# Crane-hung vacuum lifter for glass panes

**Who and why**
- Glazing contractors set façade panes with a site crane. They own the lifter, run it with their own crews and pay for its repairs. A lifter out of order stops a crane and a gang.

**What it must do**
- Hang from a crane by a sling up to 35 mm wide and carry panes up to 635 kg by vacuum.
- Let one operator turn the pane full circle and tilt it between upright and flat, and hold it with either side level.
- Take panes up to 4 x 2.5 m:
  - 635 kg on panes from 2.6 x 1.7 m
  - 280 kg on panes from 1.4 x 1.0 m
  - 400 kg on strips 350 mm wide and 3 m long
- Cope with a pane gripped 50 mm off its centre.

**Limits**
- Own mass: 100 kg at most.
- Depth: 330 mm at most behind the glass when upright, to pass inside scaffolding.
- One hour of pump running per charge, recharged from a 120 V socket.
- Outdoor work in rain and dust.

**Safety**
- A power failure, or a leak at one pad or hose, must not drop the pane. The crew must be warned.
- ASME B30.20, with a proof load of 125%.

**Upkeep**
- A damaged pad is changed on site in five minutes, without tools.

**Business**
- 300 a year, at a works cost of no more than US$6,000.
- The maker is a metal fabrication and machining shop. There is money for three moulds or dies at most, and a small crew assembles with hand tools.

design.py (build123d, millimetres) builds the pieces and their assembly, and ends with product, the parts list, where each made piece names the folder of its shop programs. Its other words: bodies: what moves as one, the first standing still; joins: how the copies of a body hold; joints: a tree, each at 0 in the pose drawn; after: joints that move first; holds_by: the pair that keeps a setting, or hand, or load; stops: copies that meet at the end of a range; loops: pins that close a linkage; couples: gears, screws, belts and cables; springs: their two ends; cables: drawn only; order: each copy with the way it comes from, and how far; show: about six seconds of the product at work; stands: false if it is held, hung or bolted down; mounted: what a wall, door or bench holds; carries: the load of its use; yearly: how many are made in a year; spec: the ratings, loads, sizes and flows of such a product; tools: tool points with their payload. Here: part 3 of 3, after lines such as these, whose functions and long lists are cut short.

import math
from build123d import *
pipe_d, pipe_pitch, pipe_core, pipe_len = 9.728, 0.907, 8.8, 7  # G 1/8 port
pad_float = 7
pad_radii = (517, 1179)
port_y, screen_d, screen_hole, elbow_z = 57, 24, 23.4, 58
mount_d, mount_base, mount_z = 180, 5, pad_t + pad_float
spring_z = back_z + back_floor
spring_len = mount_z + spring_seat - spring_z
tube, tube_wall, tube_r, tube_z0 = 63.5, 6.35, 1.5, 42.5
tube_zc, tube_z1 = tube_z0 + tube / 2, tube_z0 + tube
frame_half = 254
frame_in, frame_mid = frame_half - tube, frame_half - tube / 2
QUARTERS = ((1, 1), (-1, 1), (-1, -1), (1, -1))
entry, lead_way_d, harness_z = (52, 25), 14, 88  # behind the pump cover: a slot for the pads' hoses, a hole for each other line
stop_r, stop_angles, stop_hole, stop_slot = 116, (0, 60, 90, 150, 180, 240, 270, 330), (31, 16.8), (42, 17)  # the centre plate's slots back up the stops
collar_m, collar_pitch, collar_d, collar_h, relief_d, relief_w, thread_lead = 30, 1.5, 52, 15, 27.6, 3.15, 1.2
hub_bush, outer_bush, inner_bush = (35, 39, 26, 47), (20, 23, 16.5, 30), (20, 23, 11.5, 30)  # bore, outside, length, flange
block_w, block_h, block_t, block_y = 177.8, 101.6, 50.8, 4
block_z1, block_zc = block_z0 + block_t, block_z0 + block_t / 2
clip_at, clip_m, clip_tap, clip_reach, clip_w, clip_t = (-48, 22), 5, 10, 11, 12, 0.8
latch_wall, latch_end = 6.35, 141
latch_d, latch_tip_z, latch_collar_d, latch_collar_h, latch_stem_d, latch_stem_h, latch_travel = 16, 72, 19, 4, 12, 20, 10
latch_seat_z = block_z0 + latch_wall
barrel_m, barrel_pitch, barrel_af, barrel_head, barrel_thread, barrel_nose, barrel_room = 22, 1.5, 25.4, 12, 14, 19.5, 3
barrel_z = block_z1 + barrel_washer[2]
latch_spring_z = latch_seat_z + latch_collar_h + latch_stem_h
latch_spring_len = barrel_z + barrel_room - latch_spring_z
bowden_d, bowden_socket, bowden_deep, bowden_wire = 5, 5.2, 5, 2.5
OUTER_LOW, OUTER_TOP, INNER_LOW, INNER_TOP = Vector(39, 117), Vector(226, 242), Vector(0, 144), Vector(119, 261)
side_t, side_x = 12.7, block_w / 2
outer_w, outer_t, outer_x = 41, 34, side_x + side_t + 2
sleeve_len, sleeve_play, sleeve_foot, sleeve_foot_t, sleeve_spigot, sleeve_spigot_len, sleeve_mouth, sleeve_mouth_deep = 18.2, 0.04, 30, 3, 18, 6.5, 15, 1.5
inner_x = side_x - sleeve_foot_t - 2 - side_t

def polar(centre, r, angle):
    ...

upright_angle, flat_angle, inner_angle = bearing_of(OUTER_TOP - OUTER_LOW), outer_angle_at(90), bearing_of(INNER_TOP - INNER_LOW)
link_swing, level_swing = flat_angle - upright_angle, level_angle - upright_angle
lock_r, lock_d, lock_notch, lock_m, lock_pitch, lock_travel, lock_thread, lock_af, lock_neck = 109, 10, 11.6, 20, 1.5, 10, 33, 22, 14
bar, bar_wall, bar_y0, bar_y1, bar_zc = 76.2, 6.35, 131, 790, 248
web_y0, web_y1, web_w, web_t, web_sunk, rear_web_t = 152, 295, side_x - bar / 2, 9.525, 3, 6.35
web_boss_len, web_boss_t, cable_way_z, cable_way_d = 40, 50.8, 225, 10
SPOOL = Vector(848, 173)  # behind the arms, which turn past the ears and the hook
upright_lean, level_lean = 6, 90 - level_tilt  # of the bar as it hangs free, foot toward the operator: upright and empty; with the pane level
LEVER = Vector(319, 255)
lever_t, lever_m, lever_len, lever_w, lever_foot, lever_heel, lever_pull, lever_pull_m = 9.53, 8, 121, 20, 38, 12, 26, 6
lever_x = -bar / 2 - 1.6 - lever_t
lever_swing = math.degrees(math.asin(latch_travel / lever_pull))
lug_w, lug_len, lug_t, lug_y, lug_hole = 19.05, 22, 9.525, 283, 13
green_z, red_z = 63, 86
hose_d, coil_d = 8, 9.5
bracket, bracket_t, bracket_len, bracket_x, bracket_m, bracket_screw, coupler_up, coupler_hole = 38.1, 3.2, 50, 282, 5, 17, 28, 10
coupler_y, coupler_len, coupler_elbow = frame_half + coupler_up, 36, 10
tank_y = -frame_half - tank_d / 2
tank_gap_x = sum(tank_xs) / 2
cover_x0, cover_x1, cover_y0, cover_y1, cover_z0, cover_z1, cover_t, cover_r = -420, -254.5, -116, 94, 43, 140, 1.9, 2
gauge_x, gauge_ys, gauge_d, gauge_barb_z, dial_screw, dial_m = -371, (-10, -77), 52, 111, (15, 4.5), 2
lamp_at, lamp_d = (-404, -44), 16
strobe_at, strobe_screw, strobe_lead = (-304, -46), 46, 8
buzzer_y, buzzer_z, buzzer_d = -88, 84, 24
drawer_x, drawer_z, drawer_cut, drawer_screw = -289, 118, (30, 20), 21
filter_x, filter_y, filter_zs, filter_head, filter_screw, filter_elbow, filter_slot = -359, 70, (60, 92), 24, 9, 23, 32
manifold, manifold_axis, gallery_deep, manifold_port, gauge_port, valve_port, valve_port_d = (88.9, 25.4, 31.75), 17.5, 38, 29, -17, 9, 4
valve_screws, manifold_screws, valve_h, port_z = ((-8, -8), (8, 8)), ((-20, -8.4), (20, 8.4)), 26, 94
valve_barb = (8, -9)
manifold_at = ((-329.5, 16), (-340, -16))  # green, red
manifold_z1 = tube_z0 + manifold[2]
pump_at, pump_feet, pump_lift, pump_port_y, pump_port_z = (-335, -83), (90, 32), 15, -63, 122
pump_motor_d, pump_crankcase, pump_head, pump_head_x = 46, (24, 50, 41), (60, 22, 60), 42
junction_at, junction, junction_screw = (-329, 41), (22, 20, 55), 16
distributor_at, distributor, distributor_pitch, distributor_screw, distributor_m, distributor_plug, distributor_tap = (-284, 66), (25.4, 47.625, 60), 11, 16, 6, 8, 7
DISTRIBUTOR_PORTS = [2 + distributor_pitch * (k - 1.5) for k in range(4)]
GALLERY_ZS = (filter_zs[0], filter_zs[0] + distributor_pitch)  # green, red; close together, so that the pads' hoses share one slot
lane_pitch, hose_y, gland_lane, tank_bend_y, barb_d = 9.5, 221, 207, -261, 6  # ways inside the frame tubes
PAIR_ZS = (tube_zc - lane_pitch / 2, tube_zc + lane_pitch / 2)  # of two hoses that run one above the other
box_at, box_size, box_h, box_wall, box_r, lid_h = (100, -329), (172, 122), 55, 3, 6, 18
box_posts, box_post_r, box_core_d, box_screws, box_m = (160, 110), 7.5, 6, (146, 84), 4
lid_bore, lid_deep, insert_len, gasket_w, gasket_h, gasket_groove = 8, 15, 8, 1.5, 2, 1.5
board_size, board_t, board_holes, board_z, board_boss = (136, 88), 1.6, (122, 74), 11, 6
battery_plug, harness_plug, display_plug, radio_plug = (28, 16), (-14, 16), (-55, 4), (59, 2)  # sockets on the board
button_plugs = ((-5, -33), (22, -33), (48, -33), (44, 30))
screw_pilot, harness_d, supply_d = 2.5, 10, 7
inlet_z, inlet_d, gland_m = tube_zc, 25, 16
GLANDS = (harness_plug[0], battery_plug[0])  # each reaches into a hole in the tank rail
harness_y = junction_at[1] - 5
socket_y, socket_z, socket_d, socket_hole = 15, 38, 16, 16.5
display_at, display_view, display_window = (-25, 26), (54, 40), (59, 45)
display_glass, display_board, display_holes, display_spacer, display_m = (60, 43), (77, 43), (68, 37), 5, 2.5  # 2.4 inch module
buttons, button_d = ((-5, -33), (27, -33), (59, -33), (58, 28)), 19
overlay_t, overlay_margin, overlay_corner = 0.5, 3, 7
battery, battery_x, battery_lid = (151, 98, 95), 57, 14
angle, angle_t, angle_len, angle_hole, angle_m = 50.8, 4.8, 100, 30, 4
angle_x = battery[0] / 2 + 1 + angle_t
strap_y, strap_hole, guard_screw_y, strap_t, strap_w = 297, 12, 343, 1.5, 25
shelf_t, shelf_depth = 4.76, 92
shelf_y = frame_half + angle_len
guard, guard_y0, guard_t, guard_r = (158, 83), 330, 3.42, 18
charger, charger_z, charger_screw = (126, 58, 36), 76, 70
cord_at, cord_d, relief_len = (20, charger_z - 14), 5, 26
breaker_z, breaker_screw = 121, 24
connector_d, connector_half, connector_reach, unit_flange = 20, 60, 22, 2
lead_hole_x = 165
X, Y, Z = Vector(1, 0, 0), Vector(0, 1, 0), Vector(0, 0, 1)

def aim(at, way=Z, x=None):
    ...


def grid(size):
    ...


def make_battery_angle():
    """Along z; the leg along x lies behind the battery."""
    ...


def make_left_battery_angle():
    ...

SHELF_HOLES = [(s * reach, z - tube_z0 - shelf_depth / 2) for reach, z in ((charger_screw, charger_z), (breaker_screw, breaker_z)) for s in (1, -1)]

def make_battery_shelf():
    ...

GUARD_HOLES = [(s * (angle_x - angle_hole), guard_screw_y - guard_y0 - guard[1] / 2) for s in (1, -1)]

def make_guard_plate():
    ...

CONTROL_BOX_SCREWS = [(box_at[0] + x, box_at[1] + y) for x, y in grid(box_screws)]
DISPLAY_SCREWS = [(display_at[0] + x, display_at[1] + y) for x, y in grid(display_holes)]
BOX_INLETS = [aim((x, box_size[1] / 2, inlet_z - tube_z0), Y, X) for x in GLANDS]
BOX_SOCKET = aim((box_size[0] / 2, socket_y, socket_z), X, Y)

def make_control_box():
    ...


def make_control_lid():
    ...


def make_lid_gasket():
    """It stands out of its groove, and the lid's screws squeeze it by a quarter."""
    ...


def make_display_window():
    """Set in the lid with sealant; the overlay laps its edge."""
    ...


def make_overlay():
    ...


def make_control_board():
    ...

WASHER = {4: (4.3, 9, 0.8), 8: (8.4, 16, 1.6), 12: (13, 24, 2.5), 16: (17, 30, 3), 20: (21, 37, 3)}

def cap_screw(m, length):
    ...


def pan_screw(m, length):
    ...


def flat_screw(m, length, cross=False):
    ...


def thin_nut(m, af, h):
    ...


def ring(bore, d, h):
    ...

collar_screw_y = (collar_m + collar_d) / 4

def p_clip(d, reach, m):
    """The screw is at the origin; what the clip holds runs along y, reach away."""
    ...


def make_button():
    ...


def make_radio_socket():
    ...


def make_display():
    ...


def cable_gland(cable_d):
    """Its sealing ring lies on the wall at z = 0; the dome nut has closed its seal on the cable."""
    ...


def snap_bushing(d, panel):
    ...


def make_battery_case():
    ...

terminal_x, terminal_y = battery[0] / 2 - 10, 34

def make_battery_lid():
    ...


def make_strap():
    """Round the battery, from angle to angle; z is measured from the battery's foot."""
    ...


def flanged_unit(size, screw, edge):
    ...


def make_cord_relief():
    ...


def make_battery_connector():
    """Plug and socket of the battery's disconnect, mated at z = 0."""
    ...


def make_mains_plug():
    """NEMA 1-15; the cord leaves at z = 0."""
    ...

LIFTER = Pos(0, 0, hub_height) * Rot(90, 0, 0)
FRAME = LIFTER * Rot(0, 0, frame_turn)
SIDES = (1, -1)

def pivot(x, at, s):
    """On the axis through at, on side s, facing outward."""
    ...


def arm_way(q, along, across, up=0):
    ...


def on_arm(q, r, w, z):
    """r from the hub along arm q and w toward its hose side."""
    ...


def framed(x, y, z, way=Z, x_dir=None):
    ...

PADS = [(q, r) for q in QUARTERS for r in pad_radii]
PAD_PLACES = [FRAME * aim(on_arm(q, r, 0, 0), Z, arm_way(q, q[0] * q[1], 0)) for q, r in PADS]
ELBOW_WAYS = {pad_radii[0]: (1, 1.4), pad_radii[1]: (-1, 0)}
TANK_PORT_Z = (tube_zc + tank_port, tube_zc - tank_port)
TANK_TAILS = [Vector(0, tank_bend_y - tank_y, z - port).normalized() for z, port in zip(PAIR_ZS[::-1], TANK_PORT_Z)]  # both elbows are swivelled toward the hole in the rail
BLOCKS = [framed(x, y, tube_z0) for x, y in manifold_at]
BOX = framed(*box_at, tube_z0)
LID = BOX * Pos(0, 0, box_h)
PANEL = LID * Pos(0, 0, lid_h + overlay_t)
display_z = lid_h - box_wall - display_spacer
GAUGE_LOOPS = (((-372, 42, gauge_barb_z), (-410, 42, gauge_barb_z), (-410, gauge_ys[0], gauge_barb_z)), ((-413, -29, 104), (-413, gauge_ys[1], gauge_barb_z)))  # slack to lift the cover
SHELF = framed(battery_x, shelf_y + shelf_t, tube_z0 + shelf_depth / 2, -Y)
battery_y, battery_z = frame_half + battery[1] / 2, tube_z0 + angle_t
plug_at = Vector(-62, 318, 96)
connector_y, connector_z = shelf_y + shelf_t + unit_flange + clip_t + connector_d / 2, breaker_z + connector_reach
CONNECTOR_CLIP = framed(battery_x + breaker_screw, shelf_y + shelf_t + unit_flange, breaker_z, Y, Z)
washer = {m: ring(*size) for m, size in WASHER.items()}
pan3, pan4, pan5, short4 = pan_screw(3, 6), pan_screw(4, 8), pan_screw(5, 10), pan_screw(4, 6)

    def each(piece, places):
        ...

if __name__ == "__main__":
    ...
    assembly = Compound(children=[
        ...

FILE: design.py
        BOX * make_control_box(),  # Control box-1
        *each(washer[4], [framed(x, y, tube_z0 + box_wall) for x, y in CONTROL_BOX_SCREWS]),  # Box washer
        *each(pan4, [framed(x, y, tube_z0 + box_wall + WASHER[4][2]) for x, y in CONTROL_BOX_SCREWS]),  # Box screw
        BOX * BOX_INLETS[0] * cable_gland(harness_d),  # Harness gland-1
        BOX * BOX_INLETS[1] * cable_gland(supply_d),  # Supply gland-1
        *each(thin_nut(gland_m, 22, 5), [BOX * inlet * aim((0, 0, -box_wall), -Z, X) for inlet in BOX_INLETS]),  # Gland nut
        framed(lead_hole_x, frame_half, tube_zc, Y) * snap_bushing(inlet_d, tube_wall),  # Rail bushing-1
        BOX * BOX_SOCKET * make_radio_socket(),  # Radio socket-1
        BOX * BOX_SOCKET * aim((0, 0, -box_wall), -Z) * thin_nut(socket_d, 19, 3),  # Socket nut-1
        BOX * Pos(0, 0, board_z) * make_control_board(),  # Control board-1
        *each(pan_screw(2.9, 9.5), [BOX * Pos(x, y, board_z + board_t) for x, y in grid(board_holes)]),  # Board screw
        LID * make_control_lid(),  # Control lid-1
        LID * Pos(0, 0, gasket_groove - gasket_h) * make_lid_gasket(),  # Lid gasket-1
        LID * Pos(*display_at, lid_h - box_wall) * make_display_window(),  # Display window-1
        LID * Pos(0, 0, lid_h) * make_overlay(),  # Overlay-1
        *each(cap_screw(box_m, 10), [LID * Pos(x, y, lid_h - lid_deep) for x, y in grid(box_posts)]),  # Lid screw
        LID * Pos(*display_at, display_z) * make_display(),  # Display-1
        *each(ring(2.7, 5, display_spacer), [LID * Pos(x, y, display_z) for x, y in DISPLAY_SCREWS]),  # Display spacer
        *each(thin_nut(display_m, 5, 2), [LID * aim((x, y, display_z - 1.6), -Z) for x, y in DISPLAY_SCREWS]),  # Display nut
        *each(flat_screw(display_m, 16), [LID * Pos(x, y, lid_h) for x, y in DISPLAY_SCREWS]),  # Display screw
        *each(make_button(), [PANEL * Pos(*p) for p in buttons[:3]]),  # Button
        PANEL * Pos(*buttons[3]) * make_button(),  # Power switch-1
        *each(thin_nut(button_d, 22, 3), [LID * aim((*p, lid_h - box_wall), -Z) for p in buttons]),  # Button nut
        framed(battery_x + angle_x, frame_half, tube_z0, Y, -X) * make_battery_angle(),  # Right battery angle-1
        framed(battery_x - angle_x, frame_half, tube_z0, Y, Z) * make_left_battery_angle(),  # Left battery angle-1
        SHELF * make_battery_shelf(),  # Battery shelf-1

        framed(battery_x, guard_y0 + guard[1] / 2, tube_z0 - guard_t) * make_guard_plate(),  # Guard plate-1
        *each(flat_screw(angle_m, 8, cross=True), [framed(battery_x + x, guard_screw_y, tube_z0 - guard_t, -Z) for x, _ in GUARD_HOLES]),  # Guard screw
        framed(battery_x, battery_y, battery_z) * make_battery_case(),  # Battery-1
        framed(battery_x, battery_y, battery_z + battery[2] - battery_lid) * make_battery_lid(),  # Battery lid-1
        framed(battery_x, strap_y, battery_z) * make_strap(),  # Battery strap-1
        *each(short4, [framed(battery_x + s * (angle_x - strap_hole), strap_y, tube_z0 - strap_t, -Z) for s in SIDES]),  # Strap screw
        framed(battery_x, shelf_y + shelf_t, charger_z, Y) * flanged_unit(charger, charger_screw, 6),  # Charger-1
        framed(battery_x - charger[0] / 2, shelf_y + shelf_t + cord_at[0], cord_at[1], -X) * make_cord_relief(),  # Cord relief-1
        framed(battery_x, shelf_y + shelf_t, breaker_z, Y) * flanged_unit((36, 20, 20), breaker_screw, 3),  # Circuit breaker-1
        *each(short4, [SHELF * aim((x, y, -unit_flange), -Z) for x, y in SHELF_HOLES if x != breaker_screw]),  # Shelf screw
        CONNECTOR_CLIP * p_clip(connector_d, connector_reach, angle_m),  # Connector clip-1
        CONNECTOR_CLIP * Pos(0, 0, 2 * clip_t) * pan4,  # Connector screw-1
        framed(battery_x, connector_y, connector_z, X) * make_battery_connector(),  # Battery connector-1
        FRAME * aim(plug_at, -Y) * make_mains_plug(),  # Mains plug-1
    ])


# ---------------------------------------------------------------- product
def spot(place, p):
    return list((place * Pos(Vector(p))).position)


def way(place, v):
    return [round(b - a, 9) for a, b in zip(spot(place, (0, 0, 0)), spot(place, Vector(v).normalized()))]


def named(piece, *numbers):
    return [f"{piece}-{n}" for n in numbers]


def every(piece, count):
    return named(piece, *range(1, count + 1))


def run(corners, d, body="frame", place=FRAME):
    """Points along straights and bends of a little over three diameters."""
    p = [Vector(c) for c in corners]
    points = [(p[0], p[1] - p[0])]
    for a, b, c in zip(p, p[1:], p[2:]):
        u, v = (b - a).normalized(), (c - b).normalized()
        half = math.radians(u.get_angle(v)) / 2
        reach = 3.15 * d * math.tan(half)
        middle = b + (v - u).normalized() * (3.15 * d * (1 / math.cos(half) - 1))
        points += [(b - u * reach, u), *([(middle, u + v)] if half > 0.5 else []), (b + v * reach, v)]
    points.append((p[-1], p[-1] - p[-2]))
    return [[body, spot(place, at), way(place, to)] for k, (at, to) in enumerate(points) if k == 0 or (at - points[k - 1][0]).length > 0.5]


def cable(d, finish, corners):
    return {"d": d, "finish": finish, "through": run(corners, d)}


def coil(q, start, turns, pitch, radius, w, z, phase, hand):
    """Points of a helix along arm q."""
    points = []
    for k in range(round(8 * turns) + 1):
        a = math.radians(phase + hand * 45 * k)
        points.append(["frame", spot(FRAME, on_arm(q, start + pitch * k / 8, w + radius * math.cos(a), z + radius * math.sin(a))),
                       way(FRAME, arm_way(q, pitch / (2 * math.pi), -hand * radius * math.sin(a), hand * radius * math.cos(a)))])
    return points


def coiled_hose(k):
    """From a coupler to pad k: stretched along the arm to an outer pad, bunched beside an inner one."""
    q, r = PADS[k]
    outer = r == pad_radii[1]
    red = outer == (q[0] * q[1] > 0)
    z = red_z if red else green_z
    tail = arm_way(q, *ELBOW_WAYS[r]).normalized()
    plug = Vector(q[0] * (bracket_x + bracket_t + coupler_len + 9), q[1] * coupler_y, z)
    elbow = on_arm(q, r, port_y, elbow_z)

    def point(at, to, body="frame"):
        return [body, spot(FRAME, at), way(FRAME, to)]

    lean = Vector(*q).normalized()
    start = [point(plug + lean * reach, lean) for reach in (7, 20)]
    end = [point(elbow + tail * reach, -tail, f"pad {k + 1}") for reach in (22, 7)]
    if outer:
        middle = [point(on_arm(q, 505, 68, 97), arm_way(q, 1, -0.2, 0.15)), point(on_arm(q, 555, 62, 94), arm_way(q, 1, 0.05, -0.25)), *coil(q, 620, 6.75, 70, 25, 90, 78, 250, 1)]
    else:
        middle = coil(q, 492, 7.5, 11, 29, 126, 89, 90, -1)
    return {"d": coil_d, "finish": RED if red else GREEN, "through": start + middle + end}


def frame_hoses(n):
    """Circuit n from the pump to its tank, gauge and four couplers."""
    (x, y), z, fz, colour = manifold_at[n], (green_z, red_z)[n], filter_zs[n], (GREEN, RED)[n]
    axis, elbow_x, inlet_x = tube_z0 + manifold_axis, x - manifold[0] / 2 - 8, filter_x - filter_elbow
    corner, gauge_z = bracket_x - coupler_elbow - 5, GAUGE_LOOPS[n][0][2]
    row, level, tank_level, tank_z, rail_y = GALLERY_ZS[n], PAIR_ZS[n], tube_zc - n * lane_pitch, PAIR_ZS[1 - n], -hose_y - lane_pitch
    hoses = [
        *[cable(hose_d, colour, [(x + u, y + v, manifold_z1 + seat), (x + u, y + v, pump_port_z), (x + u, pump_port_y + 2, pump_port_z)]) for u, v, seat in ((manifold_port, 0, 12), (*valve_barb, 10))],
        cable(4, colour, [(x + gauge_port, y, manifold_z1 + 5), (x + gauge_port, y, gauge_z), *GAUGE_LOOPS[n], (gauge_x - 7, gauge_ys[n], gauge_barb_z)]),
        cable(hose_d, colour, [(elbow_x, y + 7, axis), *([(elbow_x, y + 34, axis), (inlet_x, filter_y - 34, fz)] if n else []), (inlet_x, filter_y - 7, fz)]),
        cable(hose_d, colour, [(filter_x + 17, filter_y, fz), (distributor_at[0] - distributor[0] / 2 - 5, filter_y, fz)]),
        cable(hose_d, colour, [(x + manifold[0] / 2 + 5, y, axis), (-frame_mid, y, axis), (-frame_mid, y - 75, tank_level), (-frame_mid, rail_y, tank_level), (tank_gap_x, rail_y, tank_z),
                               (tank_gap_x, tank_bend_y, tank_z), Vector(tank_gap_x, tank_y, TANK_PORT_Z[n]) + TANK_TAILS[n] * 7]),
    ]
    for port, (i, j) in zip(DISTRIBUTOR_PORTS, ((-1, -1), (1, -1), (1, 1), (-1, 1))):  # each in one length, so that no joint lies inside the frame
        lane, start = i * lane_pitch - frame_mid, distributor_at[1] + port
        far = [(lane, j * hose_y, level), (tank_gap_x, j * hose_y, z), (corner - coupler_y + 5 + hose_y, j * hose_y, z)]
        near = [(lane, j * (frame_in + tube_wall), level), (lane, j * (coupler_y - 5 - corner - lane), z)]
        hoses.append(cable(hose_d, colour, [(distributor_at[0] + distributor[0] / 2 + 5, start, row), (lane, start, row), (lane, start + j * 35, level), *(far if i > 0 else near), (i * corner, j * (coupler_y - 5), z)]))
    return hoses


def leads():
    jx, jy, top = *junction_at, tube_z0 + junction[2]
    (gx, gy), (rx, ry), valve_top = *manifold_at, manifold_z1 + valve_h
    board, terminal, shelf = tube_z0 + board_z + board_t, battery_z + battery[2] - 5, shelf_y + shelf_t
    bx, by = box_at
    plus, minus = (Vector(battery_x - terminal_x - 3, battery_y + s * terminal_y, terminal) for s in SIDES)
    left, right, lane, rail_y = battery_x - connector_half, battery_x + connector_half, 224, -hose_y - lane_pitch
    motor = Vector(pump_at[0] + 17, pump_at[1], tube_z0 + pump_lift + pump_crankcase[2] / 2) + (Z * pump_motor_d / 2).rotate(Axis.X, 30)

    def inside(start, slack, plug):
        """From the lid to a socket on the board, with a loop that lets the lid come off."""
        return {"d": 2, "finish": BLACK, "through": run([start, *slack, (*plug, board_z + 13), (*plug, board_z + board_t)], 2, place=BOX)}

    def into_box(plug):
        """Through its gland to the side of a right-angle screw-terminal plug."""
        return [(bx + plug[0], by + plug[1] + 26, inlet_z), (bx + plug[0], by + plug[1] + 3, board + 14)]

    tabs, loop = box_h + lid_h + overlay_t - 37, board_z + 19
    px, py = buttons[3]

    return [
        cable(3.5, "red rubber", [plus, plus - X * 26, (plus.X - 26, shelf + 6, breaker_z + 6), (battery_x - 18, shelf + 6, breaker_z + 6)]),
        cable(3.5, "red rubber", [(battery_x - 18, connector_y, breaker_z - 4), (left - 20, connector_y, breaker_z - 4), (left - 20, connector_y, connector_z - 2), (left, connector_y, connector_z - 2)]),
        cable(3.5, BLACK, [minus, minus - X * 33, (minus.X - 33, connector_y, connector_z + 2), (left, connector_y, connector_z + 2)]),
        cable(supply_d, "white rubber", [(right, connector_y, connector_z), (lead_hole_x, connector_y, connector_z), (lead_hole_x, 290, tube_zc), (lead_hole_x, lane, tube_zc), (frame_mid + 4, lane, tube_zc),
                                         (frame_mid + 4, -lane + 6, tube_zc), (bx + GLANDS[1], -lane + 6, inlet_z), *into_box(battery_plug)]),
        cable(3, "red rubber", [(battery_x + charger[0] / 2, shelf + 12, charger_z + 18), (right + 26, shelf + 12, charger_z + 18), (right + 26, shelf + 12, breaker_z), (battery_x + 18, shelf + 12, breaker_z)]),
        cable(3, BLACK, [(battery_x - charger[0] / 2, shelf + 10, charger_z + 24), (left - 30, shelf + 10, charger_z + 24), (left - 30, strap_y, charger_z + 30), (left - 30, minus.Y + 3, terminal), minus + Y * 3]),
        cable(cord_d, BLACK, [(battery_x - charger[0] / 2, shelf + cord_at[0], cord_at[1]), (-75, shelf + cord_at[0], cord_at[1]), (-75, 310, 66), (-36, 310, 74), (-36, shelf + 4, 82), (-72, shelf + 4, 90),
                              (plug_at.X, plug_at.Y + 16, plug_at.Z), plug_at]),
        cable(harness_d, BLACK, [(jx + junction[0] / 2, harness_y, harness_z), (-frame_mid, harness_y, harness_z), (-frame_mid, -60, tube_zc + lane_pitch), (-frame_mid, rail_y, tube_zc + lane_pitch),
                                 (tank_gap_x, rail_y, PAIR_ZS[1] + lane_pitch), (-50, rail_y, inlet_z), (0, -gland_lane, inlet_z), (bx + GLANDS[0], -gland_lane, inlet_z), *into_box(harness_plug)]),
        cable(5, BLACK, [(jx + 2, jy - 6, top), (jx + 2, jy - 6, 131), (motor.X, motor.Y, 131), motor]),
        cable(3, BLACK, [(jx - 4, jy - 6, top), (jx - 4, jy - 6, 111), (jx - 4, gy - 1, 111), (jx - 4, gy - 1, valve_top)]),
        cable(3, BLACK, [(jx - 9, jy - 6, top), (jx - 9, jy - 6, 118), (rx, ry, 118), (rx, ry, valve_top)]),
        cable(3, BLACK, [(jx - junction[0] / 2, jy - 4, 92), (gx - manifold_port, jy - 4, 92), (gx - manifold_port, gy + 6.5, 92)]),
        cable(3, BLACK, [(jx - junction[0] / 2, jy + 1, 94), (rx - manifold_port, jy + 1, 94), (rx - manifold_port, ry + 6.5, 94)]),
        cable(3, BLACK, [(jx + 8, jy - 6, top), (jx + 8, jy - 6, 130), (jx + 57, jy - 31, 130), (jx + 57, strobe_at[1], 130), (*strobe_at, 130), (*strobe_at, cover_z1)]),
        cable(3, BLACK, [(jx - 9, jy, top), (jx - 9, jy, 126), (jx - 11, lamp_at[1], 126), (lamp_at[0] + 24, lamp_at[1], 118), (lamp_at[0] + lamp_d / 2, lamp_at[1], 118)]),
        cable(3, BLACK, [(jx + 8, jy + 6, top), (jx + 8, jy + 6, 134), (-262, 20, 134), (-262, -109, 116), (cover_x0 + 12, -109, 108), (cover_x0 + 12, buzzer_y - 6, buzzer_z + 10)]),
        cable(3, BLACK, [(jx - 2, jy + 7, top), (jx - 2, jy + 7, drawer_z), (jx - 57, jy + 10, drawer_z), (jx - 57, jy + 31, drawer_z), (drawer_x - 16, jy + 31, drawer_z)]),
        *[inside((x - 4.75, y, tabs), [(x - 4.75, y, loop), (x - 15, y + 38, loop), (x, y + 38, loop - 6)], plug) for (x, y), plug in zip(buttons[:3], button_plugs)],
        inside((px - 4.75, py, tabs), [(px - 4.75, py, loop - 4), (px - 53, py - 9, loop + 22), (px - 53, py + 8, loop + 22)], button_plugs[3]),
        inside((*display_at, box_h + display_z - 1.6), [(*display_at, loop + 16), (-72, display_at[1], loop + 12), (-72, -24, loop + 4)], display_plug),
        inside((box_size[0] / 2 - 12, socket_y, socket_z), [(box_size[0] / 2 - 22, socket_y, socket_z)], radio_plug),
    ]


def bowden():
    x, z, clip = -bar / 2 - lug_hole, LEVER.Y - lever_pull, Vector(clip_at[0] + clip_reach, clip_at[1], block_z1 + bowden_d / 2 + clip_t)
    path = [("bar", (x, lug_y + bowden_deep, z), -Y), ("bar", (x, lug_y - 10, z), -Y), ("bar", (x, OUTER_TOP.X + web_boss_len / 2, cable_way_z), -Y),
            ("bar", (x, OUTER_TOP.X - web_boss_len / 2, cable_way_z), -Y), ("bar", (x + 2, web_y0 - 6, bar_zc - 6), (0, -1, 0.3)),
            ("carrier", (clip.X + 4, -6, 205), (0, -0.6, -1)), ("carrier", (clip.X, -14, 160), -Z), ("carrier", clip - Y * 10, Y), ("carrier", clip + Y * 10, Y),
            ("carrier", (-22, 72, 178), (0.3, 0.5, 1)), ("carrier", (-6, 100, 194), (0.4, 1, -0.2)), ("carrier", (0, stop_r, 168), -Z), ("carrier", (0, stop_r, barrel_z + barrel_head - bowden_deep), -Z)]
    wire = [("lever", (x, LEVER.X + 8, z), -Y), *path, ("latch", (0, stop_r, latch_spring_z - 8), -Z)]
    return [{"d": d, "finish": finish, "through": [[body, spot(LIFTER, at), way(LIFTER, to)] for body, at, to in points]} for d, finish, points in ((1.6, "steel", wire), (bowden_d, BLACK, path))]


YELLOW, GREEN, RED, BLACK, ALU = "#f5c400 paint", "#129a4c plastic", "#b3121f plastic", "black rubber", "aluminium 6061-T6"


def made(material, finish, *names):
    return {n: {"folder": n.lower().replace(" ", "_"), "material": material, "finish": finish} for n in names}


def standard(table, finish="zinc steel"):
    return {n: {"bought": size, "finish": finish} for size, names in table.items() for n in names.split(", ")}


def unit(name, material, finish, grams, *threads):
    return {"bought": name, "material": material, "finish": finish, "grams": grams, **({"threads": list(threads)} if threads else {})}


def thread(male, d, pitch, start, end):
    start, end = ((0, 0, p) if isinstance(p, (int, float)) else p for p in (start, end))
    return {"male": male, "d": d, "pitch": pitch, "from": list(start), "to": list(end)}


PIPE = thread(True, pipe_d, pipe_pitch, 0, -pipe_len)
LOCK, BALL_PIN = "index plunger M20x1.5, pin 10, travel 10, T handle with rest position", "ball lock pin 1/2 x 3 inch, star handle, stainless, 70 kN double shear"
FILTER, GAUGE = "vacuum air filter 1/8, clear bowl with drain", "panel vacuum gauge 52, -1 to 0 bar, threaded case"
STROBE, BATTERY = "LED strobe 12 V 4 W, amber, surface mount", "sealed lead-acid battery 12 V 10 Ah, 151 x 98 x 95"
LAMP, BUZZER = "panel indicator lamp 16 mm, LED, 12 V DC, green", "panel buzzer 24 mm, 6 to 14 V 0.2 W, 95 dB"
BUTTON, SOCKET = "panel push button 19 mm, momentary, flush, IP67, 5 A", "panel socket M16 for a radio receiver, 5 pins, IP67 unmated, 30 V 2 A"
COUPLER = "quick coupler DN5, self-sealing socket G1/8 male with plug for hose 6 mm"
ENCLOSURE = "stock enclosure 172 x 122 x 73, IP65, with lid gasket, M4 inserts and board bosses; holes cut by its supplier"
CHARGER = "lead-acid battery charger 12 V 0.8 A, double insulated, fused"
BUSH = "flanged composite bush {} x {} x {}, flange {}"
pieces = {
    **made(ALU, YELLOW, "Lift bar", "Right fork plate", "Left fork plate", "Fork web", "Right fork block", "Left fork block", "Cable lug", "Spool ear", "Release lever", "Outer link", "Inner link", "Carrier block", "Right cheek", "Left cheek",
           "Latch flange", "Latch tube", "Centre plate", "Battery rail", "Tank rail", "Pump side", "Plain side", "Socket", "Pin boss", "Handle post", "Arm", "Tank shell", "Tank end", "Tank port end",
           "Right battery angle", "Left battery angle", "Battery shelf"),
    **made("aluminium 6061-T4", YELLOW, "Handle"),
    **made(ALU, "aluminium", "Spigot", "Ear spacer", "Coupler bracket", "Valve block", "Distributor"),
    **made("aluminium 5052-H32", YELLOW, "Pump tray", "Control tray", "Guard plate"),
    **made("aluminium 5052-H32", "#1d1d1f paint", "Pump cover"),
    **made("aluminium 5052-H32", "aluminium", "Filter holder"),
    **made("aluminium A380", "aluminium", "Back plate", "Pad mount"),
    **made("structural steel S355", YELLOW, "Wear plate"),
    **made("alloy steel 42CrMo4", "zinc steel", "Spindle", "Latch pin", "Pivot sleeve"),
    **made("steel C45", "zinc steel", "Lift spool"),
    **made("brass C360", "brass", "Latch barrel"),
    **made("stainless steel 304", "stainless steel", "Pad spring", "Latch spring", "Keyed washer", "Spool sleeve"),
    **made("acetal (POM)", "#b9b6a6 plastic", "Bumper", "Thrust washer"),
    **made("rubber NR", "black rubber", "Pad"),
    **made("PC", "clear", "Display window"),
    **made("PET", "#1f6f8b plastic", "Overlay"),
    **made("FR4", "green", "Control board"),
    **standard({"ISO7089 M4": "Filter holder washer, Junction washer", "ISO7089 M12": "Ear washer", "ISO7040 M12": "Ear nut, Link nut", "ISO7040 M16": "Spool nut", "ISO7089 M8": "Lever washer", "ISO7089 M16": "Spool washer", "ISO7040 M8": "Lever nut",
                "ISO4017 M8x35": "Bumper bolt", "ISO4017 M6x20": "Latch bolt", "ISO4762 M6x10": "Lever stop", "ISO10642 M12x55": "Link screw",
                "ISO10642 M4x12": "Wear plate screw, Valve block screw, Distributor screw", "ISO10642 M4x8": "Pump screw", "ISO4026 M8x6": "Distributor plug", "ISO10642 M5x12": "Pump tray screw, Control tray screw",
                "ISO7045 M5x10": "Clip screw, Bracket screw", "ISO7045 M5x8": "Cover screw", "ISO7045 M4x8": "Filter holder screw, Filter screw, Junction screw, Tab screw, Box screw, Connector screw",
                "ISO7045 M4x6": "Strap screw, Shelf screw", "ISO7045 M4x12": "Strobe screw", "ISO4032 M4": "Strobe nut", "ISO7045 M3x6": "Drawer screw", "ISO7045 M3x14": "Valve screw",
                "TAPPING 2.9x9.5": "Board screw", "ISO10642 M2.5x16": "Display screw", "ISO4032 M2.5": "Display nut"}),
    **standard({"ISO4762 M8x25": "Spindle screw", "ISO4762 M4x10": "Lid screw", "ISO4762 M5x16": "Collar screw", "ISO7089 M20": "Pivot washer"}, "blackened steel"),
    **standard({"NYLON M4": "Box washer"}, "white plastic"),  # they seal the screws in the box's floor
    "Ear bolt": unit("hexagon bolt ISO 4014 M12 x 120, 8.8", "steel", "zinc steel", 120, thread(True, 12, 1.75, -90, -120)),
    "Spool bolt": unit("hexagon bolt ISO 4014 M16 x 130, 10.9", "steel", "zinc steel", 235, thread(True, 16, 2, -86, -130)),
    "Lever bolt": unit("hexagon bolt ISO 4014 M8 x 100, 8.8", "steel", "zinc steel", 44, thread(True, 8, 1.25, -78, -100)),
    "Pivot screw": unit("shoulder screw 20 x 80, M16, ISO 7379, 12.9, zinc flake ISO 10683", "alloy steel 12.9", "zinc flake steel", 297, thread(True, 16, 2, -4.8, -22)),
    "Pad screw": unit("shoulder screw 8 x 12, M6, ISO 7379, 12.9, zinc flake ISO 10683", "alloy steel 12.9", "zinc flake steel", 11.9, thread(True, 6, 1, -2.6, -11)),
    **{n: unit(BUSH.format(*size), "mild steel strip with sintered bronze and PTFE lining", "tin-plated steel", g) for n, size, g in (("Hub bush", hub_bush, 53), ("Outer bush", outer_bush, 16), ("Inner bush", inner_bush, 12))},
    "Bar plug": unit("ribbed tube end plug for tube 76.2 x 76.2 x 6.35", "polyethylene", "black plastic", 32),
    "Latch plug": unit("ribbed tube end plug for tube 50.8 x 50.8 x 6.35", "polyethylene", "black plastic", 13),
    "Handle cap": unit("soft end cap, bore 26", "TPE", "#f5c400 plastic", 6),
    "Lever knob": unit("oval knob 26 x 35 with stud M8", "phenolic", "black plastic", 22, thread(True, 8, 1.25, 0, 0.5 - lever_t)),
    "Tilt lock body": unit(LOCK, "zinc steel", "zinc steel", 75, thread(True, lock_m, lock_pitch, 0, -lock_thread)),
    "Tilt lock pin": unit(LOCK, "hardened steel", "zinc steel", 80),
    "Cable anchor": unit("screw-clamp anchor for Bowden wire to 2 mm, stud M6", "zinc steel", "zinc steel", 6, thread(True, lever_pull_m, 1, 0, -8)),
    "Barrel washer": unit("plain washer ISO 7092 for M22, 23 x 37 x 3", "steel", "zinc steel", 15),
    "Link washer": unit("heavy washer DIN 7349 for M12, 13 x 30 x 6", "steel", "zinc steel", 27),
    "Bumper washer": unit("large washer ISO 7093 M8, 24 x 2", "steel", "zinc steel", 6.2),
    "Cable clip": unit("P-clip 5 mm, band 12 wide, steel, M5", "zinc steel", "zinc steel", 4),
    "Connector clip": unit("P-clip 20 mm, band 12 wide, steel, M4", "zinc steel", "zinc steel", 8),
    "Collar": unit("threaded clamping collar M30 x 1.5, one piece", "steel", "zinc steel", 155, thread(False, collar_m, collar_pitch, 0, collar_h),
                   thread(False, 5, 0.8, (-0.8, collar_screw_y, collar_h / 2), (-14, collar_screw_y, collar_h / 2))),
    "Mount pin": unit(BALL_PIN, "stainless steel 304", "stainless steel", 94),
    "Mount pin knob": unit(BALL_PIN, "PA6", "black plastic", 13),
    "Pad screen": unit("filter screen 24 mm, 60 mesh, rimmed", "stainless steel 304", "stainless steel", 4),
    "Pad elbow": unit("swivel hose elbow G1/8, long, hose 6 mm", "brass", "brass", 28, PIPE),
    "Tank elbow": unit("swivel hose elbow G1/8, medium, hose 6 mm", "brass", "brass", 20, PIPE),
    "Filter elbow": unit("swivel hose elbow G1/8, short, hose 6 mm", "brass", "brass", 15, PIPE),
    "Tank tail": unit("hose barb fitting G1/8, hose 6 mm, short", "brass", "brass", 10, PIPE),
    "Filter tail": unit("hose barb fitting G1/8, hose 6 mm, straight", "brass", "brass", 10, PIPE),
    "Pad tail": unit("hose barb fitting M6, hose 6 mm", "brass", "brass", 3, thread(True, distributor_m, 1, 0, -5)),
    "Gauge tail": unit("hose barb fitting M5, hose 3 mm", "brass", "brass", 2.5, thread(True, 5, 0.8, 0, -4.5)),
    "Coupler socket": unit(COUPLER, "brass", "nickel", 55, thread(True, pipe_d, pipe_pitch, 0, -bracket_t - pipe_len)),
    "Coupler plug": unit(COUPLER, "brass", "nickel", 17),
    "Coupler elbow": unit("45 degree hose elbow G1/8 female, hose 6 mm", "brass", "brass", 14, thread(False, pipe_d, pipe_pitch, 0, pipe_len + 1)),
    "Band clamp": {**unit("worm drive hose clamp 70 to 90, 12.7 wide", "stainless steel 304", "stainless steel", 30), "flexible": True},
    "Vacuum pump": unit("twin-head diaphragm vacuum pump 12 V 48 W, 71 l/min", "aluminium", "dark grey paint", 1250, *[thread(False, 4, 0.7, (x, y, 0), (x, y, 12)) for x, y in grid(pump_feet)]),
    "Pump mount": unit("chloroprene bobbin mount 15 x 15, M4 male and female", "rubber", "black rubber", 7.6, thread(False, 4, 0.7, 0, 4), thread(True, 4, 0.7, pump_lift, pump_lift + 10)),
    "Valve": unit("solenoid valve 4/2 for vacuum, direct acting, spring return, sub-base with O-rings, filtered vent, 12 V 3 W", "PA6", "black plastic", 50),
    "Check valve": unit("check valve G1/8 with hose tail 6 mm", "brass", "brass", 18, PIPE),
    "Vacuum sensor": unit("vacuum sensor G1/8, -1 to 0 bar, 5 V 0.05 W", "stainless steel 304", "stainless steel", 25, PIPE),
    "Filter head": unit(FILTER, "aluminium", "black paint", 60, *[thread(False, 4, 0.7, (s * filter_screw, -filter_head / 2, 0), (s * filter_screw, 8 - filter_head / 2, 0)) for s in SIDES]),
    "Filter bowl": unit(FILTER, "PC", "clear", 10),
    "Filter element": unit(FILTER, "polyethylene", "white plastic", 2),
    "Filter drain": unit(FILTER, "acetal", "#0b7f9a plastic", 2),
    "Junction block": unit("plug-in terminal block, 16 poles, 2.5 mm2, 300 V 10 A", "PA6", "grey plastic", 40),
    "Gauge case": unit(GAUGE, "steel", "chrome", 95, thread(True, gauge_d, 1, 0, -12), *[thread(False, dial_m, 0.4, (dial_screw[0], s * dial_screw[1], -2), (dial_screw[0], s * dial_screw[1], -6)) for s in SIDES]),
    "Gauge dial": unit(GAUGE, "aluminium", "white paint", 4),
    "Dial screw": unit(GAUGE, "brass", "nickel", 0.18, thread(True, dial_m, 0.4, 0, -4)),
    "Gauge pointer": unit(GAUGE, "aluminium", "black paint", 0.3),
    "Gauge window": unit(GAUGE, "PC", "clear", 3),
    "Gauge ring": unit("ring nut M52 x 1 for a panel gauge", "PA6", "black plastic", 4, thread(False, gauge_d, 1, 0, 5)),
    "Lift lamp": unit(LAMP, "PC", "#3fae49 plastic", 9, thread(True, lamp_d, 1, 0, -20)),
    "Lamp nut": unit(LAMP, "brass", "nickel", 2.4, thread(False, lamp_d, 1, 0, 3)),
    "Strobe base": unit(STROBE, "aluminium", "black paint", 80),
    "Strobe LEDs": unit(STROBE, "FR4", "#e08a1e plastic", 8),
    "Strobe lens": unit(STROBE, "PC", "clear", 20),
    "Buzzer": unit(BUZZER, "ABS", "black plastic", 14, thread(True, buzzer_d, 1, 0, -12)),
    "Buzzer ring": unit(BUZZER, "ABS", "black plastic", 1, thread(False, buzzer_d, 1, 0, 4)),
    "Buzzer battery": unit("panel battery drawer with 9 V 6LR61 block", "PA6", "black plastic", 62, *[thread(False, 3, 0.5, (s * drawer_screw, 0, 0), (s * drawer_screw, 0, -4)) for s in SIDES]),
    "Control box": unit(ENCLOSURE, "PC-ABS", "#c4c6c8 plastic", 200, *[thread(False, box_m, 0.7, (x, y, box_h), (x, y, box_h - insert_len)) for x, y in grid(box_posts)]),
    "Control lid": unit(ENCLOSURE, "PC-ABS", "#c4c6c8 plastic", 95),
    "Lid gasket": unit(ENCLOSURE, "silicone", "white rubber", 2),
    "Harness gland": unit("nylon cable gland M16 x 1.5 for the 10 mm harness, IP68", "PA6", "black plastic", 6.4, thread(True, gland_m, 1.5, 0, -8)),
    "Supply gland": unit("nylon cable gland M16 x 1.5 for the 7 mm battery cable, IP68", "PA6", "black plastic", 6.6, thread(True, gland_m, 1.5, 0, -8)),
    "Gland nut": unit("locknut M16 x 1.5 for a cable gland, nylon", "PA6", "black plastic", 1.3, thread(False, gland_m, 1.5, 0, 5)),
    "Display spacer": unit("round spacer M2.5 x 5, bore 2.7, outside 5, nylon", "PA6", "white plastic", 0.1),
    "Rail bushing": unit("nylon snap bushing for a 25 mm hole, bore 22, 6.35 mm panel", "PA6", "black plastic", 1.9),
    "Radio socket": unit(SOCKET, "brass", "nickel", 20, thread(True, socket_d, 1.5, 0, -12)),
    "Socket nut": unit(SOCKET, "brass", "nickel", 2.8, thread(False, socket_d, 1.5, 0, 3)),
    "Display": unit("colour TFT display module 2.4 inch, SPI, 5 V 0.4 W", "glass", "#0d0f14 plastic", 28),
    "Button": unit(BUTTON, "stainless steel 304", "stainless steel", 25, thread(True, button_d, 1, 0, -16)),
    "Power switch": unit("panel push button 19 mm, latching, two poles, flush, IP67, 5 A", "stainless steel 304", "stainless steel", 25, thread(True, button_d, 1, 0, -16)),
    "Button nut": unit("panel nut M19 x 1", "brass", "nickel", 4.2, thread(False, button_d, 1, 0, 3)),
    "Battery": unit(BATTERY, "ABS", "#8d9094 plastic", 3200),
    "Battery lid": unit(BATTERY, "ABS", "black plastic", 200),
    "Battery strap": {**unit("cinch strap 25 mm with eyelets", "webbing", "black fabric", 14), "flexible": True},
    "Charger": unit(CHARGER, "aluminium", "aluminium", 380),
    "Cord relief": unit(CHARGER, "PVC", "black plastic", 2),
    "Guard screw": unit("countersunk screw ISO 7046 M4 x 8, cross recess", "steel", "zinc steel", 0.9, thread(True, angle_m, 0.7, -2.5, -8)),
    "Circuit breaker": unit("thermal circuit breaker 10 A 12 V, self-resetting", "phenolic", "black plastic", 25),
    "Battery connector": unit("in-line cable plug and socket, two poles, 30 V 25 A, keyed", "PA6", "black plastic", 40),
    "Mains plug": unit("moulded plug NEMA 1-15 on the charger's cord", "PVC", "black plastic", 20),
}
pieces["Latch barrel"]["threads"] = [thread(True, barrel_m, barrel_pitch, -relief_w, -barrel_thread)]
pieces["Latch tube"]["threads"] = [thread(False, barrel_m, barrel_pitch, block_t / 2, block_t / 2 - latch_wall)]

LX, LY, LZ, FX, FY = way(LIFTER, X), way(LIFTER, Y), way(LIFTER, Z), way(FRAME, X), way(FRAME, Y)


def times(v, k):
    return [k * c for c in v]


def put(names, towards=None, travel=60, **more):
    return {"put": [names] if isinstance(names, str) else names, **({"from": towards, "travel": travel} if towards else {}), **more}


def group(name, *steps):
    return {"group": name, "steps": list(steps)}


def hinge(name, on, moves, at, x=0, **more):
    return {"name": name, "type": "hinge", "on": on, "moves": moves, "at": spot(LIFTER, (x, at.X, at.Y)), "axis": LX, **more}


def pad_screws(n):
    return named("Pad screw", *range(6 * n - 5, 6 * n + 1))


def pad_steps(n):
    q, _ = PADS[n - 1]
    return [group(f"pad {n}", put(f"Back plate-{n}"), put(f"Pad-{n}", in_place="poured"),  # the rubber is moulded and cured on the back plate
                  put(f"Pad screen-{n}", times(LZ, -1), 15), put(f"Pad spring-{n}", LZ, 30), put(f"Pad mount-{n}", LZ, 20),
                  put(pad_screws(n), LZ, 70), put(f"Pad elbow-{n}", LZ, 50)),
            put(f"@pad {n}", times(LZ, -1), 80), put([f"Mount pin-{n}", f"Mount pin knob-{n}"], way(FRAME, arm_way(q, 0, -1)), 90)]


def link_groups(n, s):
    out, back = times(LX, s), times(LX, -s)
    return [group(f"inner link {n}", put(f"Inner link-{n}"), put(named("Inner bush", 2 * n - 1, 2 * n), out, 15), put(named("Pivot sleeve", n, n + 2), out, 20)),
            group(f"outer link {n}", put(f"Outer link-{n}"), put(named("Outer bush", 4 * n - 3, 4 * n - 1), out, 20), put(named("Outer bush", 4 * n - 2, 4 * n), back, 20))]


def link_steps(n, s):
    out, back = times(LX, s), times(LX, -s)
    return [put(f"@inner link {n}", path=[times(back, sleeve_spigot_len + 0.5), times(LZ, 150)]), put(named("Link washer", n, n + 2), LZ, 40), put(named("Link screw", n, n + 2), out, 60),
            put(named("Link nut", n, n + 2), back, 20), put(f"@outer link {n}", out, 40), put(named("Pivot washer", n, n + 2), out, 20),
            put(named("Pivot screw", n, n + 2), out, 105), put([f"Tilt lock body-{n}", f"Tilt lock pin-{n}"], out, 50),
            put(f"Bumper-{n}", out, 50), put(f"Bumper washer-{n}", out, 40), put(f"Bumper bolt-{n}", out, 40)]


def corner_steps(n):
    (i, j), pair = QUARTERS[n - 1], (2 * n - 1, 2 * n)
    return [put(f"Coupler bracket-{n}", times(FY, j), 40), put(named("Bracket screw", *pair), times(FY, j), 45),
            *[put([f"Coupler socket-{k}", f"Coupler plug-{k}"], times(FX, i), 12) for k in pair], put(named("Coupler elbow", *pair), times(FX, -i), 10)]


ANGLES, FORK_BLOCKS = ["Right battery angle-1", "Left battery angle-1"], ["Right fork block-1", "Left fork block-1"]
# Screws in tapped metal go in with threadlocker; the lever's lock nut is left free enough for it to turn.
order = [
    group("frame", put("Centre plate-1"), put("Pump side-1", times(FX, -1)), put("Plain side-1", FX), put("Battery rail-1", FY), put("Tank rail-1", times(FY, -1)),
          *[put(f"Socket-{n}", way(FRAME, arm_way(q, 1, -0.2)), 150) for n, q in enumerate(QUARTERS, 1)],
          *[put(f"Pin boss-{n}", way(FRAME, arm_way(q, 0, 1))) for n, q in enumerate(QUARTERS, 1)], put(every("Handle post", 4), LZ), put("Handle-1", LZ),
          put(ANGLES, FY), put("Battery shelf-1", FY)),
    put("@frame"),
    put("Spindle-1", times(LZ, -1), 120), put(every("Spindle screw", 6), times(LZ, -1)), put("Wear plate-1", LZ, 120), put(every("Wear plate screw", 4), LZ), put("Thrust washer-1", LZ, 100),
    group("latch housing", put("Latch flange-1"), put("Latch tube-1", LY)),
    group("carrier", put("Carrier block-1"), put("Right cheek-1", LX), put("Left cheek-1", times(LX, -1)), put("Hub bush-1", LZ, 30), put("Hub bush-2", times(LZ, -1), 30),
          put("@latch housing", LY, 120), put(every("Latch bolt", 4), LY, 100), put("Latch pin-1", LZ, 70), put("Latch spring-1", LZ, 40), put("Barrel washer-1", LZ, 40), put("Latch barrel-1", LZ), put("Latch plug-1", LY, 20),
          put("Cable clip-1", LZ, 20), put("Clip screw-1", LZ, 20)),
    group("lift bar", put("Lift bar-1"), put("Cable lug-1", times(LX, -1)), put(FORK_BLOCKS, times(LZ, -1)), put(every("Fork web", 2), LZ), put("Right fork plate-1", LX), put("Left fork plate-1", times(LX, -1)),
          put("Ear spacer-1", LY, 120), put("Ear spacer-2", LY, 50), put("Bar plug-1", LY, 30), put("Spool ear-1", LX), put(named("Ear washer", 1, 2), LX), put(every("Ear bolt", 2), LX, 125), put("Spool ear-2", times(LX, -1)), put(named("Ear washer", 3, 4), times(LX, -1)),
          put(every("Ear nut", 2), times(LX, -1)), put("Lift spool-1", LY), put("Spool sleeve-1", LX, 100), put("Spool washer-1", LX), put("Spool bolt-1", LX, 135), put("Spool washer-2", times(LX, -1)), put("Spool nut-1", times(LX, -1)),
          put("Lever stop-1", times(LX, -1), 30), put("Lever washer-2", times(LX, -1)), put("Release lever-1", times(LX, -1)), put("Lever bolt-1", times(LX, -1), 105), put("Lever washer-1", LX), put("Lever nut-1", LX),
          put(["Lever knob-1", "Cable anchor-1"], times(LX, -1), 20)),
    *[step for n, s in enumerate(SIDES, 1) for step in link_groups(n, s)],
    group("head", put("@carrier"), put("@lift bar", LZ, 120), *link_steps(1, 1), *link_steps(2, -1)),
    put("Rail bushing-1", FY, 15), put("Handle cap-1", way(FRAME, (-1, 1, 0)), 30), put("Handle cap-2", way(FRAME, (1, 1, 0)), 30),
    *[step for n in range(1, 5) for step in corner_steps(n)],
    *[step for n, s in enumerate(SIDES, 1) for step in (group(f"tank {n}", put(f"Tank shell-{n}"), put(f"Tank end-{n}", times(FX, -s), 20), put(f"Tank port end-{n}", times(FX, s), 20), put(f"Tank elbow-{n}", times(FX, s), 20)),
                                                        put(f"@tank {n}", times(FY, -1), 90), put(f"Band clamp-{n}", in_place="threaded"))],
    *[group(f"valve block {n}", put(f"Valve block-{n}"), put(f"Gauge tail-{n}", LZ, 20), put(f"Check valve-{n}", LZ, 30), put(f"Vacuum sensor-{n}", LZ, 30), put(f"Valve-{n}", LZ, 30),
            put(named("Valve screw", 2 * n - 1, 2 * n), LZ, 40), put(f"Tank tail-{n}", FX, 15), put(f"Filter elbow-{n}", times(FX, -1), 15)) for n in (1, 2)],
    group("filters", put("Filter holder-1"), *[put([f"Filter {part}-{n}" for part in ("head", "bowl", "element", "drain")], FY, 30) for n in (1, 2)], put(every("Filter screw", 4), times(FY, -1), 30)),
    group("pump", put("Vacuum pump-1"), put(every("Pump mount", 4), times(LZ, -1), 15)),
    group("distributor", put("Distributor-1"), put(every("Distributor plug", 2), times(FY, -1), 10), put("Distributor plug-3", LZ, 10), put(every("Filter tail", 2), times(FX, -1), 15), *[put(named("Pad tail", n, n + 4), FX, 15) for n in range(1, 5)]),
    group("pump module", put("Pump tray-1"), put("@filters", LZ, 40), put(every("Filter holder washer", 2), LZ, 70), put(every("Filter holder screw", 2), LZ, 70),
          put("Junction block-1", LZ, 80), put(every("Junction washer", 2), LZ, 70), put(every("Junction screw", 2), LZ, 70), put("@distributor", LZ, 80), put(every("Distributor screw", 2), times(LZ, -1), 20),
          put("@valve block 1", LZ, 80), put("@valve block 2", LZ, 80), put(every("Valve block screw", 4), times(LZ, -1), 20), put("@pump", LZ, 80), put(every("Pump screw", 4), times(LZ, -1), 20)),
    put("@pump module", times(LZ, -1), 100), put(every("Pump tray screw", 3), times(LZ, -1), 20),

    group("cover", put("Pump cover-1"), *[put([*[f"Gauge {part}-{n}" for part in ("case", "dial", "pointer", "window")], *named("Dial screw", 2 * n - 1, 2 * n)], LZ, 45) for n in (1, 2)], put(every("Gauge ring", 2), times(LZ, -1), 100),
          put("Lift lamp-1", LZ, 30), put("Lamp nut-1", times(LZ, -1), 100), put(["Strobe base-1", "Strobe LEDs-1", "Strobe lens-1"], LZ, 20), put(every("Strobe screw", 2), LZ, 20), put(every("Strobe nut", 2), times(LZ, -1), 100),
          put("Buzzer-1", times(FX, -1), 25), put("Buzzer ring-1", FX, 25), put("Buzzer battery-1", times(FY, -1), 20), put(every("Drawer screw", 2), FY, 15)),
    put("@cover", LZ, 110), put(every("Cover screw", 2), LZ, 80), put(every("Tab screw", 2), times(FX, -1), 15),
    group("lid", put("Control lid-1"), put("Lid gasket-1", times(LZ, -1), 10), put("Display window-1", LZ, 10), put(every("Display screw", 4), LZ, 20), put(every("Display spacer", 4), times(LZ, -1), 30),
          put("Display-1", times(LZ, -1), 30), put(every("Display nut", 4), times(LZ, -1), 20), put("Overlay-1", LZ, 10), put([*every("Button", 3), "Power switch-1"], LZ, 45), put(every("Button nut", 4), times(LZ, -1), 40)),
    group("control", put("Control tray-1"), put("Control box-1", LZ), put(every("Box washer", 4), LZ), put(every("Box screw", 4), LZ), put("Control board-1", LZ), put(every("Board screw", 4), LZ),
          put(["Harness gland-1", "Supply gland-1"], FY, 15), put(every("Gland nut", 2), times(FY, -1), 10), put("Radio socket-1", FX, 15), put("Socket nut-1", times(FX, -1), 15)),
    put("@control", path=[times(FY, -12), times(LZ, -100)]), put(every("Control tray screw", 4), times(LZ, -1), 20),
    put("@lid", LZ, 40), put(every("Lid screw", 4), LZ, 30),  # once both cables are drawn through their glands and wired to their plugs
    put(["Charger-1", "Cord relief-1"], FY, 50), put("Circuit breaker-1", FY, 50), put(every("Shelf screw", 3), FY, 50), put("Connector clip-1", FY, 30), put("Battery connector-1", FX, 100), put("Connector screw-1", FY, 50),
    put("Mains plug-1", times(FX, -1), 40), put("Guard plate-1", times(LZ, -1), 20), put(every("Guard screw", 2), times(LZ, -1), 20),
    put(["Battery-1", "Battery lid-1"], LZ, 110), put("Battery strap-1", in_place="threaded"), put(every("Strap screw", 2), times(LZ, -1), 12),
    put("@head", LZ, 220), put("Keyed washer-1", LZ, 150), put("Collar-1", LZ, 150), put("Collar screw-1", path=[times(FX, 33), times(LZ, 200)]),
    *[step for n, q in enumerate(QUARTERS, 1) for step in (group(f"arm {n}", put(f"Arm-{n}"), put(f"Spigot-{n}", way(FRAME, arm_way(q, -1, 0)), 150)), put(f"@arm {n}", way(FRAME, arm_way(q, 1, 0)), 250),
                                                            put([f"Mount pin-{n + 8}", f"Mount pin knob-{n + 8}"], way(FRAME, arm_way(q, 0, -1)), 90))],
    *[step for n in range(1, 9) for step in pad_steps(n)],
]


def copies_in(steps):
    return [n for step in steps for n in (copies_in(step["steps"]) if "group" in step else step["put"]) if n[0] != "@"]


def pivot_parts(*numbers):
    return [c for piece in ("Pivot sleeve", "Link screw", "Link washer", "Link nut", "Pivot screw", "Pivot washer") for c in named(piece, *numbers)]


def of_group(name):
    return copies_in([step for step in order if step.get("group") == name])


LEVER_PARTS = ["Release lever-1", "Lever knob-1", "Cable anchor-1"]
bodies = {
    "spool": ["Lift spool-1"],
    "bar": [c for c in of_group("lift bar") if c not in ["Lift spool-1", *LEVER_PARTS]] + pivot_parts(3, 4),
    "lever": LEVER_PARTS,
    **{f"{s} outer link": of_group(f"outer link {n}") + [f"Tilt lock body-{n}"] for n, s in ((1, "right"), (2, "left"))},
    **{f"{s} inner link": [f"Inner link-{n}", *named("Inner bush", 2 * n - 1, 2 * n)] for n, s in ((1, "right"), (2, "left"))},
    "right lock": ["Tilt lock pin-1"],
    "left lock": ["Tilt lock pin-2"],
    "carrier": [c for c in of_group("carrier") + of_group("latch housing") if c != "Latch pin-1"] + pivot_parts(1, 2) + every("Bumper", 2) + every("Bumper washer", 2) + every("Bumper bolt", 2),
    "latch": ["Latch pin-1"],
    **{f"pad {n}": [f"Pad-{n}", f"Back plate-{n}", f"Pad screen-{n}", f"Pad elbow-{n}", *pad_screws(n)] for n in range(1, 9)},
}
bodies["frame"] = [c for c in copies_in(order) if not any(c in members for members in bodies.values())]

WELDS = [  # TIG fillet and butt welds; the arms are plug welded to their spigots
    *[("Lift bar-1", c) for c in ("Cable lug-1", *every("Fork web", 2), *FORK_BLOCKS)],
    *[(f"{s} fork plate-1", web) for n, s in ((1, "Right"), (2, "Left")) for web in (f"Fork web-{n}", f"{s} fork block-1")],
    ("Carrier block-1", "Right cheek-1"), ("Carrier block-1", "Left cheek-1"), ("Latch flange-1", "Latch tube-1"),
    *[("Centre plate-1", c) for c in ("Battery rail-1", "Tank rail-1", "Pump side-1", "Plain side-1")],
    *[pair for n, (i, j) in enumerate(QUARTERS, 1) for long, short in [("Battery rail-1" if j > 0 else "Tank rail-1", "Plain side-1" if i > 0 else "Pump side-1")]
      for pair in ((long, short), (long, f"Socket-{n}"), (short, f"Socket-{n}"), (f"Socket-{n}", f"Handle post-{n}"), (f"Handle post-{n}", "Handle-1"), (f"Arm-{n}", f"Spigot-{n}"), (f"Socket-{n}", f"Pin boss-{n}"))],
    *[(c, a) for a in ANGLES for c in ("Battery rail-1", "Battery shelf-1")],
    *[(f"Tank shell-{n}", f"{end}-{n}") for n in (1, 2) for end in ("Tank end", "Tank port end")],
]
PRESSED = [("Bar plug-1", "Lift bar-1"), ("Latch plug-1", "Latch tube-1"), *[(c, "Handle-1") for c in every("Handle cap", 2)], *[(c, "Carrier block-1") for c in every("Hub bush", 2)],
           *[(f"Outer bush-{k + 1}", f"Outer link-{k // 4 + 1}") for k in range(8)], *[(f"Inner bush-{k + 1}", f"Inner link-{k // 2 + 1}") for k in range(4)],
           *[(f"Pad screen-{n}", f"Pad-{n}") for n in range(1, 9)], *[(f"Gauge {part}-{n}", f"Gauge case-{n}") for part in ("pointer", "window") for n in (1, 2)],
           *[(f"Mount pin knob-{n}", f"Mount pin-{n}") for n in range(1, 13)]]  # sold moulded on the pin
UNLOCKED = {"right lock": lock_travel, "left lock": lock_travel}
PAD_JOINTS = [f"float {n}" for n in range(1, 9)]
payload = 635

product = {
    "name": "Eight-pad vacuum glass lifter",
    "yearly": 300,
    "pieces": pieces,
    "bodies": bodies,
    "joins": [*[[a, b, "weld"] for a, b in WELDS], *[[a, b, "press"] for a, b in PRESSED], *[[f"Pad-{n}", f"Back plate-{n}", "overmould"] for n in range(1, 9)],
              *[[f"Mount pin-{n}", f"Pad mount-{n}", "snap"] for n in range(1, 9)],  # locked by two balls that its button frees
              *[[f"Mount pin-{n + 8}", f"Pin boss-{n}", "snap"] for n in range(1, 5)],  # the arms' own pins
              *[[f"Band clamp-{n}", c, "clamp"] for n in (1, 2) for c in (f"Tank shell-{n}", "Tank rail-1")], ["Connector clip-1", "Battery connector-1", "clamp"],
              ["Battery strap-1", "Battery lid-1", "tie"],  # cinched tight over it
              ["Overlay-1", "Control lid-1", "glue"], ["Overlay-1", "Display window-1", "glue"], ["Rail bushing-1", "Battery rail-1", "snap"],
              *[[c, "Strobe base-1", "glue"] for c in ("Strobe LEDs-1", "Strobe lens-1")]],  # sold potted as one
    "joints": [
        hinge("swing", "spool", "bar", SPOOL, holds_by="load"),  # its centre of gravity settles under the hook; upright, the pane's top leans away from the sling
        hinge("release", "bar", "lever", LEVER, lever_x, range=[0, lever_swing], holds_by="hand"),  # let go, the latch spring pulls it back by the wire
        hinge("right outer pivot", "bar", "right outer link", OUTER_TOP, outer_x + outer_t / 2),
        hinge("left outer pivot", "bar", "left outer link", OUTER_TOP, -outer_x - outer_t / 2),
        hinge("right inner pivot", "bar", "right inner link", INNER_TOP, inner_x + side_t / 2),
        hinge("left inner pivot", "bar", "left inner link", INNER_TOP, -inner_x - side_t / 2),
        # The carrier turns link_swing on the outer links while the pane goes through 90 degrees, from upright to flat.
        hinge("tilt", "right outer link", "carrier", OUTER_LOW, outer_x + outer_t / 2, axis=times(LX, -1), range=[0, link_swing], after=UNLOCKED, holds_by=["Tilt lock pin-1", "Right cheek-1"]),  # upright and level; by hand between them
        *[{"name": f"{s} lock", "type": "slide", "on": f"{s} outer link", "moves": f"{s} lock", "at": spot(pivot(outer_x + outer_t, polar(OUTER_LOW, lock_r, upright_angle), k), (0, 0, 0)), "axis": times(LX, k),
           "range": [0, lock_travel]} for s, k in (("right", 1), ("left", -1))],
        {"name": "latch", "type": "slide", "on": "carrier", "moves": "latch", "at": spot(LIFTER, (0, stop_r, latch_seat_z)), "axis": LZ, "range": [0, latch_travel]},
        {"name": "rotate", "type": "hinge", "on": "carrier", "moves": "frame", "at": spot(LIFTER, (0, 0, block_zc)), "axis": LZ, "after": {"release": lever_swing}, "holds_by": ["Latch pin-1", "Wear plate-1"]},  # at eight stops
        *[{"name": name, "type": "slide", "on": "frame", "moves": f"pad {n}", "at": spot(p, (0, 0, mount_z)), "axis": LZ, "range": [0, pad_float]} for n, (name, p) in enumerate(zip(PAD_JOINTS, PAD_PLACES), 1)],
    ],
    "loops": [{"between": [link, "carrier"], "at": spot(LIFTER, (x, at.X, at.Y)), "axis": LX}
              for link, at, x in (("right inner link", INNER_LOW, inner_x + side_t / 2), ("left inner link", INNER_LOW, -inner_x - side_t / 2), ("left outer link", OUTER_LOW, -outer_x - outer_t / 2))],
    "couples": [{"follows": "latch", "drive": "release", "ratio": latch_travel / lever_swing, "cable": True}],  # the stroke follows the sine of the lever's angle
    "stops": [{"joint": "tilt", "at": 0, "between": ["Right fork plate-1", "Right cheek-1"]}, {"joint": "tilt", "at": link_swing, "between": ["Outer link-1", "Bumper-1"]},
              *[{"joint": "release", "at": a, "between": ["Release lever-1", "Lever stop-1"]} for a in (0, lever_swing)],
              {"joint": "latch", "at": 0, "between": ["Latch pin-1", "Latch tube-1"]}, {"joint": "latch", "at": latch_travel, "between": ["Latch pin-1", "Latch barrel-1"]},
              *[{"joint": name, "at": at, "between": [c, f"Pad mount-{n}"]} for n, name in enumerate(PAD_JOINTS, 1) for at, c in ((0, pad_screws(n)[0]), (pad_float, f"Back plate-{n}"))]],
    "springs": [{"copy": "Latch spring-1", "from": ["carrier", spot(LIFTER, (0, stop_r, latch_spring_z + latch_spring_len))], "to": ["latch", spot(LIFTER, (0, stop_r, latch_spring_z))]},
                *[{"copy": f"Pad spring-{n}", "from": ["frame", spot(p, (0, 0, spring_z + spring_len))], "to": [f"pad {n}", spot(p, (0, 0, spring_z))]} for n, p in enumerate(PAD_PLACES, 1)]],
    # The green and red lines are the vacuum hoses of the two circuits, bore 6 (gauges, bore 3). Pipe threads and the distributor's plugs are made up with sealant.
    # The last two lines are the latch's Bowden wire and its sheath.
    # 12 V rail: battery, 10 Ah, through the 10 A breaker, the disconnect and a two-core 2.5 mm2 cable to J1 of the control board; 4.5 A in use. The charger feeds 0.8 A to the breaker and the minus terminal.
    # On the board a 7.5 A fuse feeds the pump, and a 2 A fuse and a diode against reversed leads feed all the rest.
    # 5 V rail: regulator on the board, 0.12 A, for the controller, the display and both vacuum sensors. The controller bridges the power switch while a pad holds vacuum.
    # 9 V rail: block in the cover's drawer, 20 mA, for the buzzer alone; it sounds by itself if the 5 V rail fails with the switch on. The controller reads the block's voltage.
    # One harness, 2 x 1.5 and 14 x 0.5 mm2, runs inside the frame from J2 to the junction block, and a lead goes from there to each load:
    # pump (4 A on the 1.5 mm2 cores, Q1), green valve (0.25 A, Q2), red valve (0.25 A, Q3), lift lamp (Q4), strobe (0.3 A, Q5), buzzer (Q6, Q7) and the sensors (ADC0, ADC1; an open lead reads as a fault).
    # The valves get their plus only through the function and release buttons in series, so no single fault can release the pane.
    # The three buttons, the power switch, the display and the radio socket are plugged into the board. There is no stop button: unpowered, the valves keep the pads sealed.
    "cables": [*[coiled_hose(k) for k in range(8)], *frame_hoses(0), *frame_hoses(1), *leads(), *bowden()],
    "order": order,
    "show": [
        {"move": {name: pad_float for name in PAD_JOINTS}, "seconds": 0.4},
        {"light": True, "seconds": 0.3},
        {"move": {name: 0 for name in PAD_JOINTS}, "seconds": 0.3},
        {"move": {"release": lever_swing, "swing": -upright_lean}, "seconds": 0.5},
        {"move": {"rotate": 90}, "seconds": 1.5},
        {"move": {"release": 0, **UNLOCKED}, "seconds": 0.4},
        {"move": {"tilt": level_swing, "swing": -level_lean}, "seconds": 2},
        {"move": {"release": lever_swing, "right lock": 0, "left lock": 0}, "seconds": 0.4},
        {"move": {"rotate": 180}, "seconds": 1.2},
        {"move": {"release": 0}, "seconds": 0.3},
    ],
    "tools": [{"on": f"Pad-{n}", "at": spot(p, (0, 0, 0)), "payload_kg": payload / 8} for n, p in enumerate(PAD_PLACES, 1)],
    "carries": [{"on": every("Back plate", 8), "newtons": round(payload * 9.81)}],
    "stands": False,  # it hangs from the crane
    "mounted": ["Lift spool-1"],
    "spec": {"grams": 87000, "volts": 12, "watts": 54, "size": [1492, None, 2343],
             "flows": [{"of": "air", "bar": 0.6, "in": spot(p, (-manifold[0] / 2 + 12, 0, manifold_axis)), "out": spot(p, (manifold[0] / 2 - 12, 0, manifold_axis)), "bore": 3} for p in BLOCKS]},
}
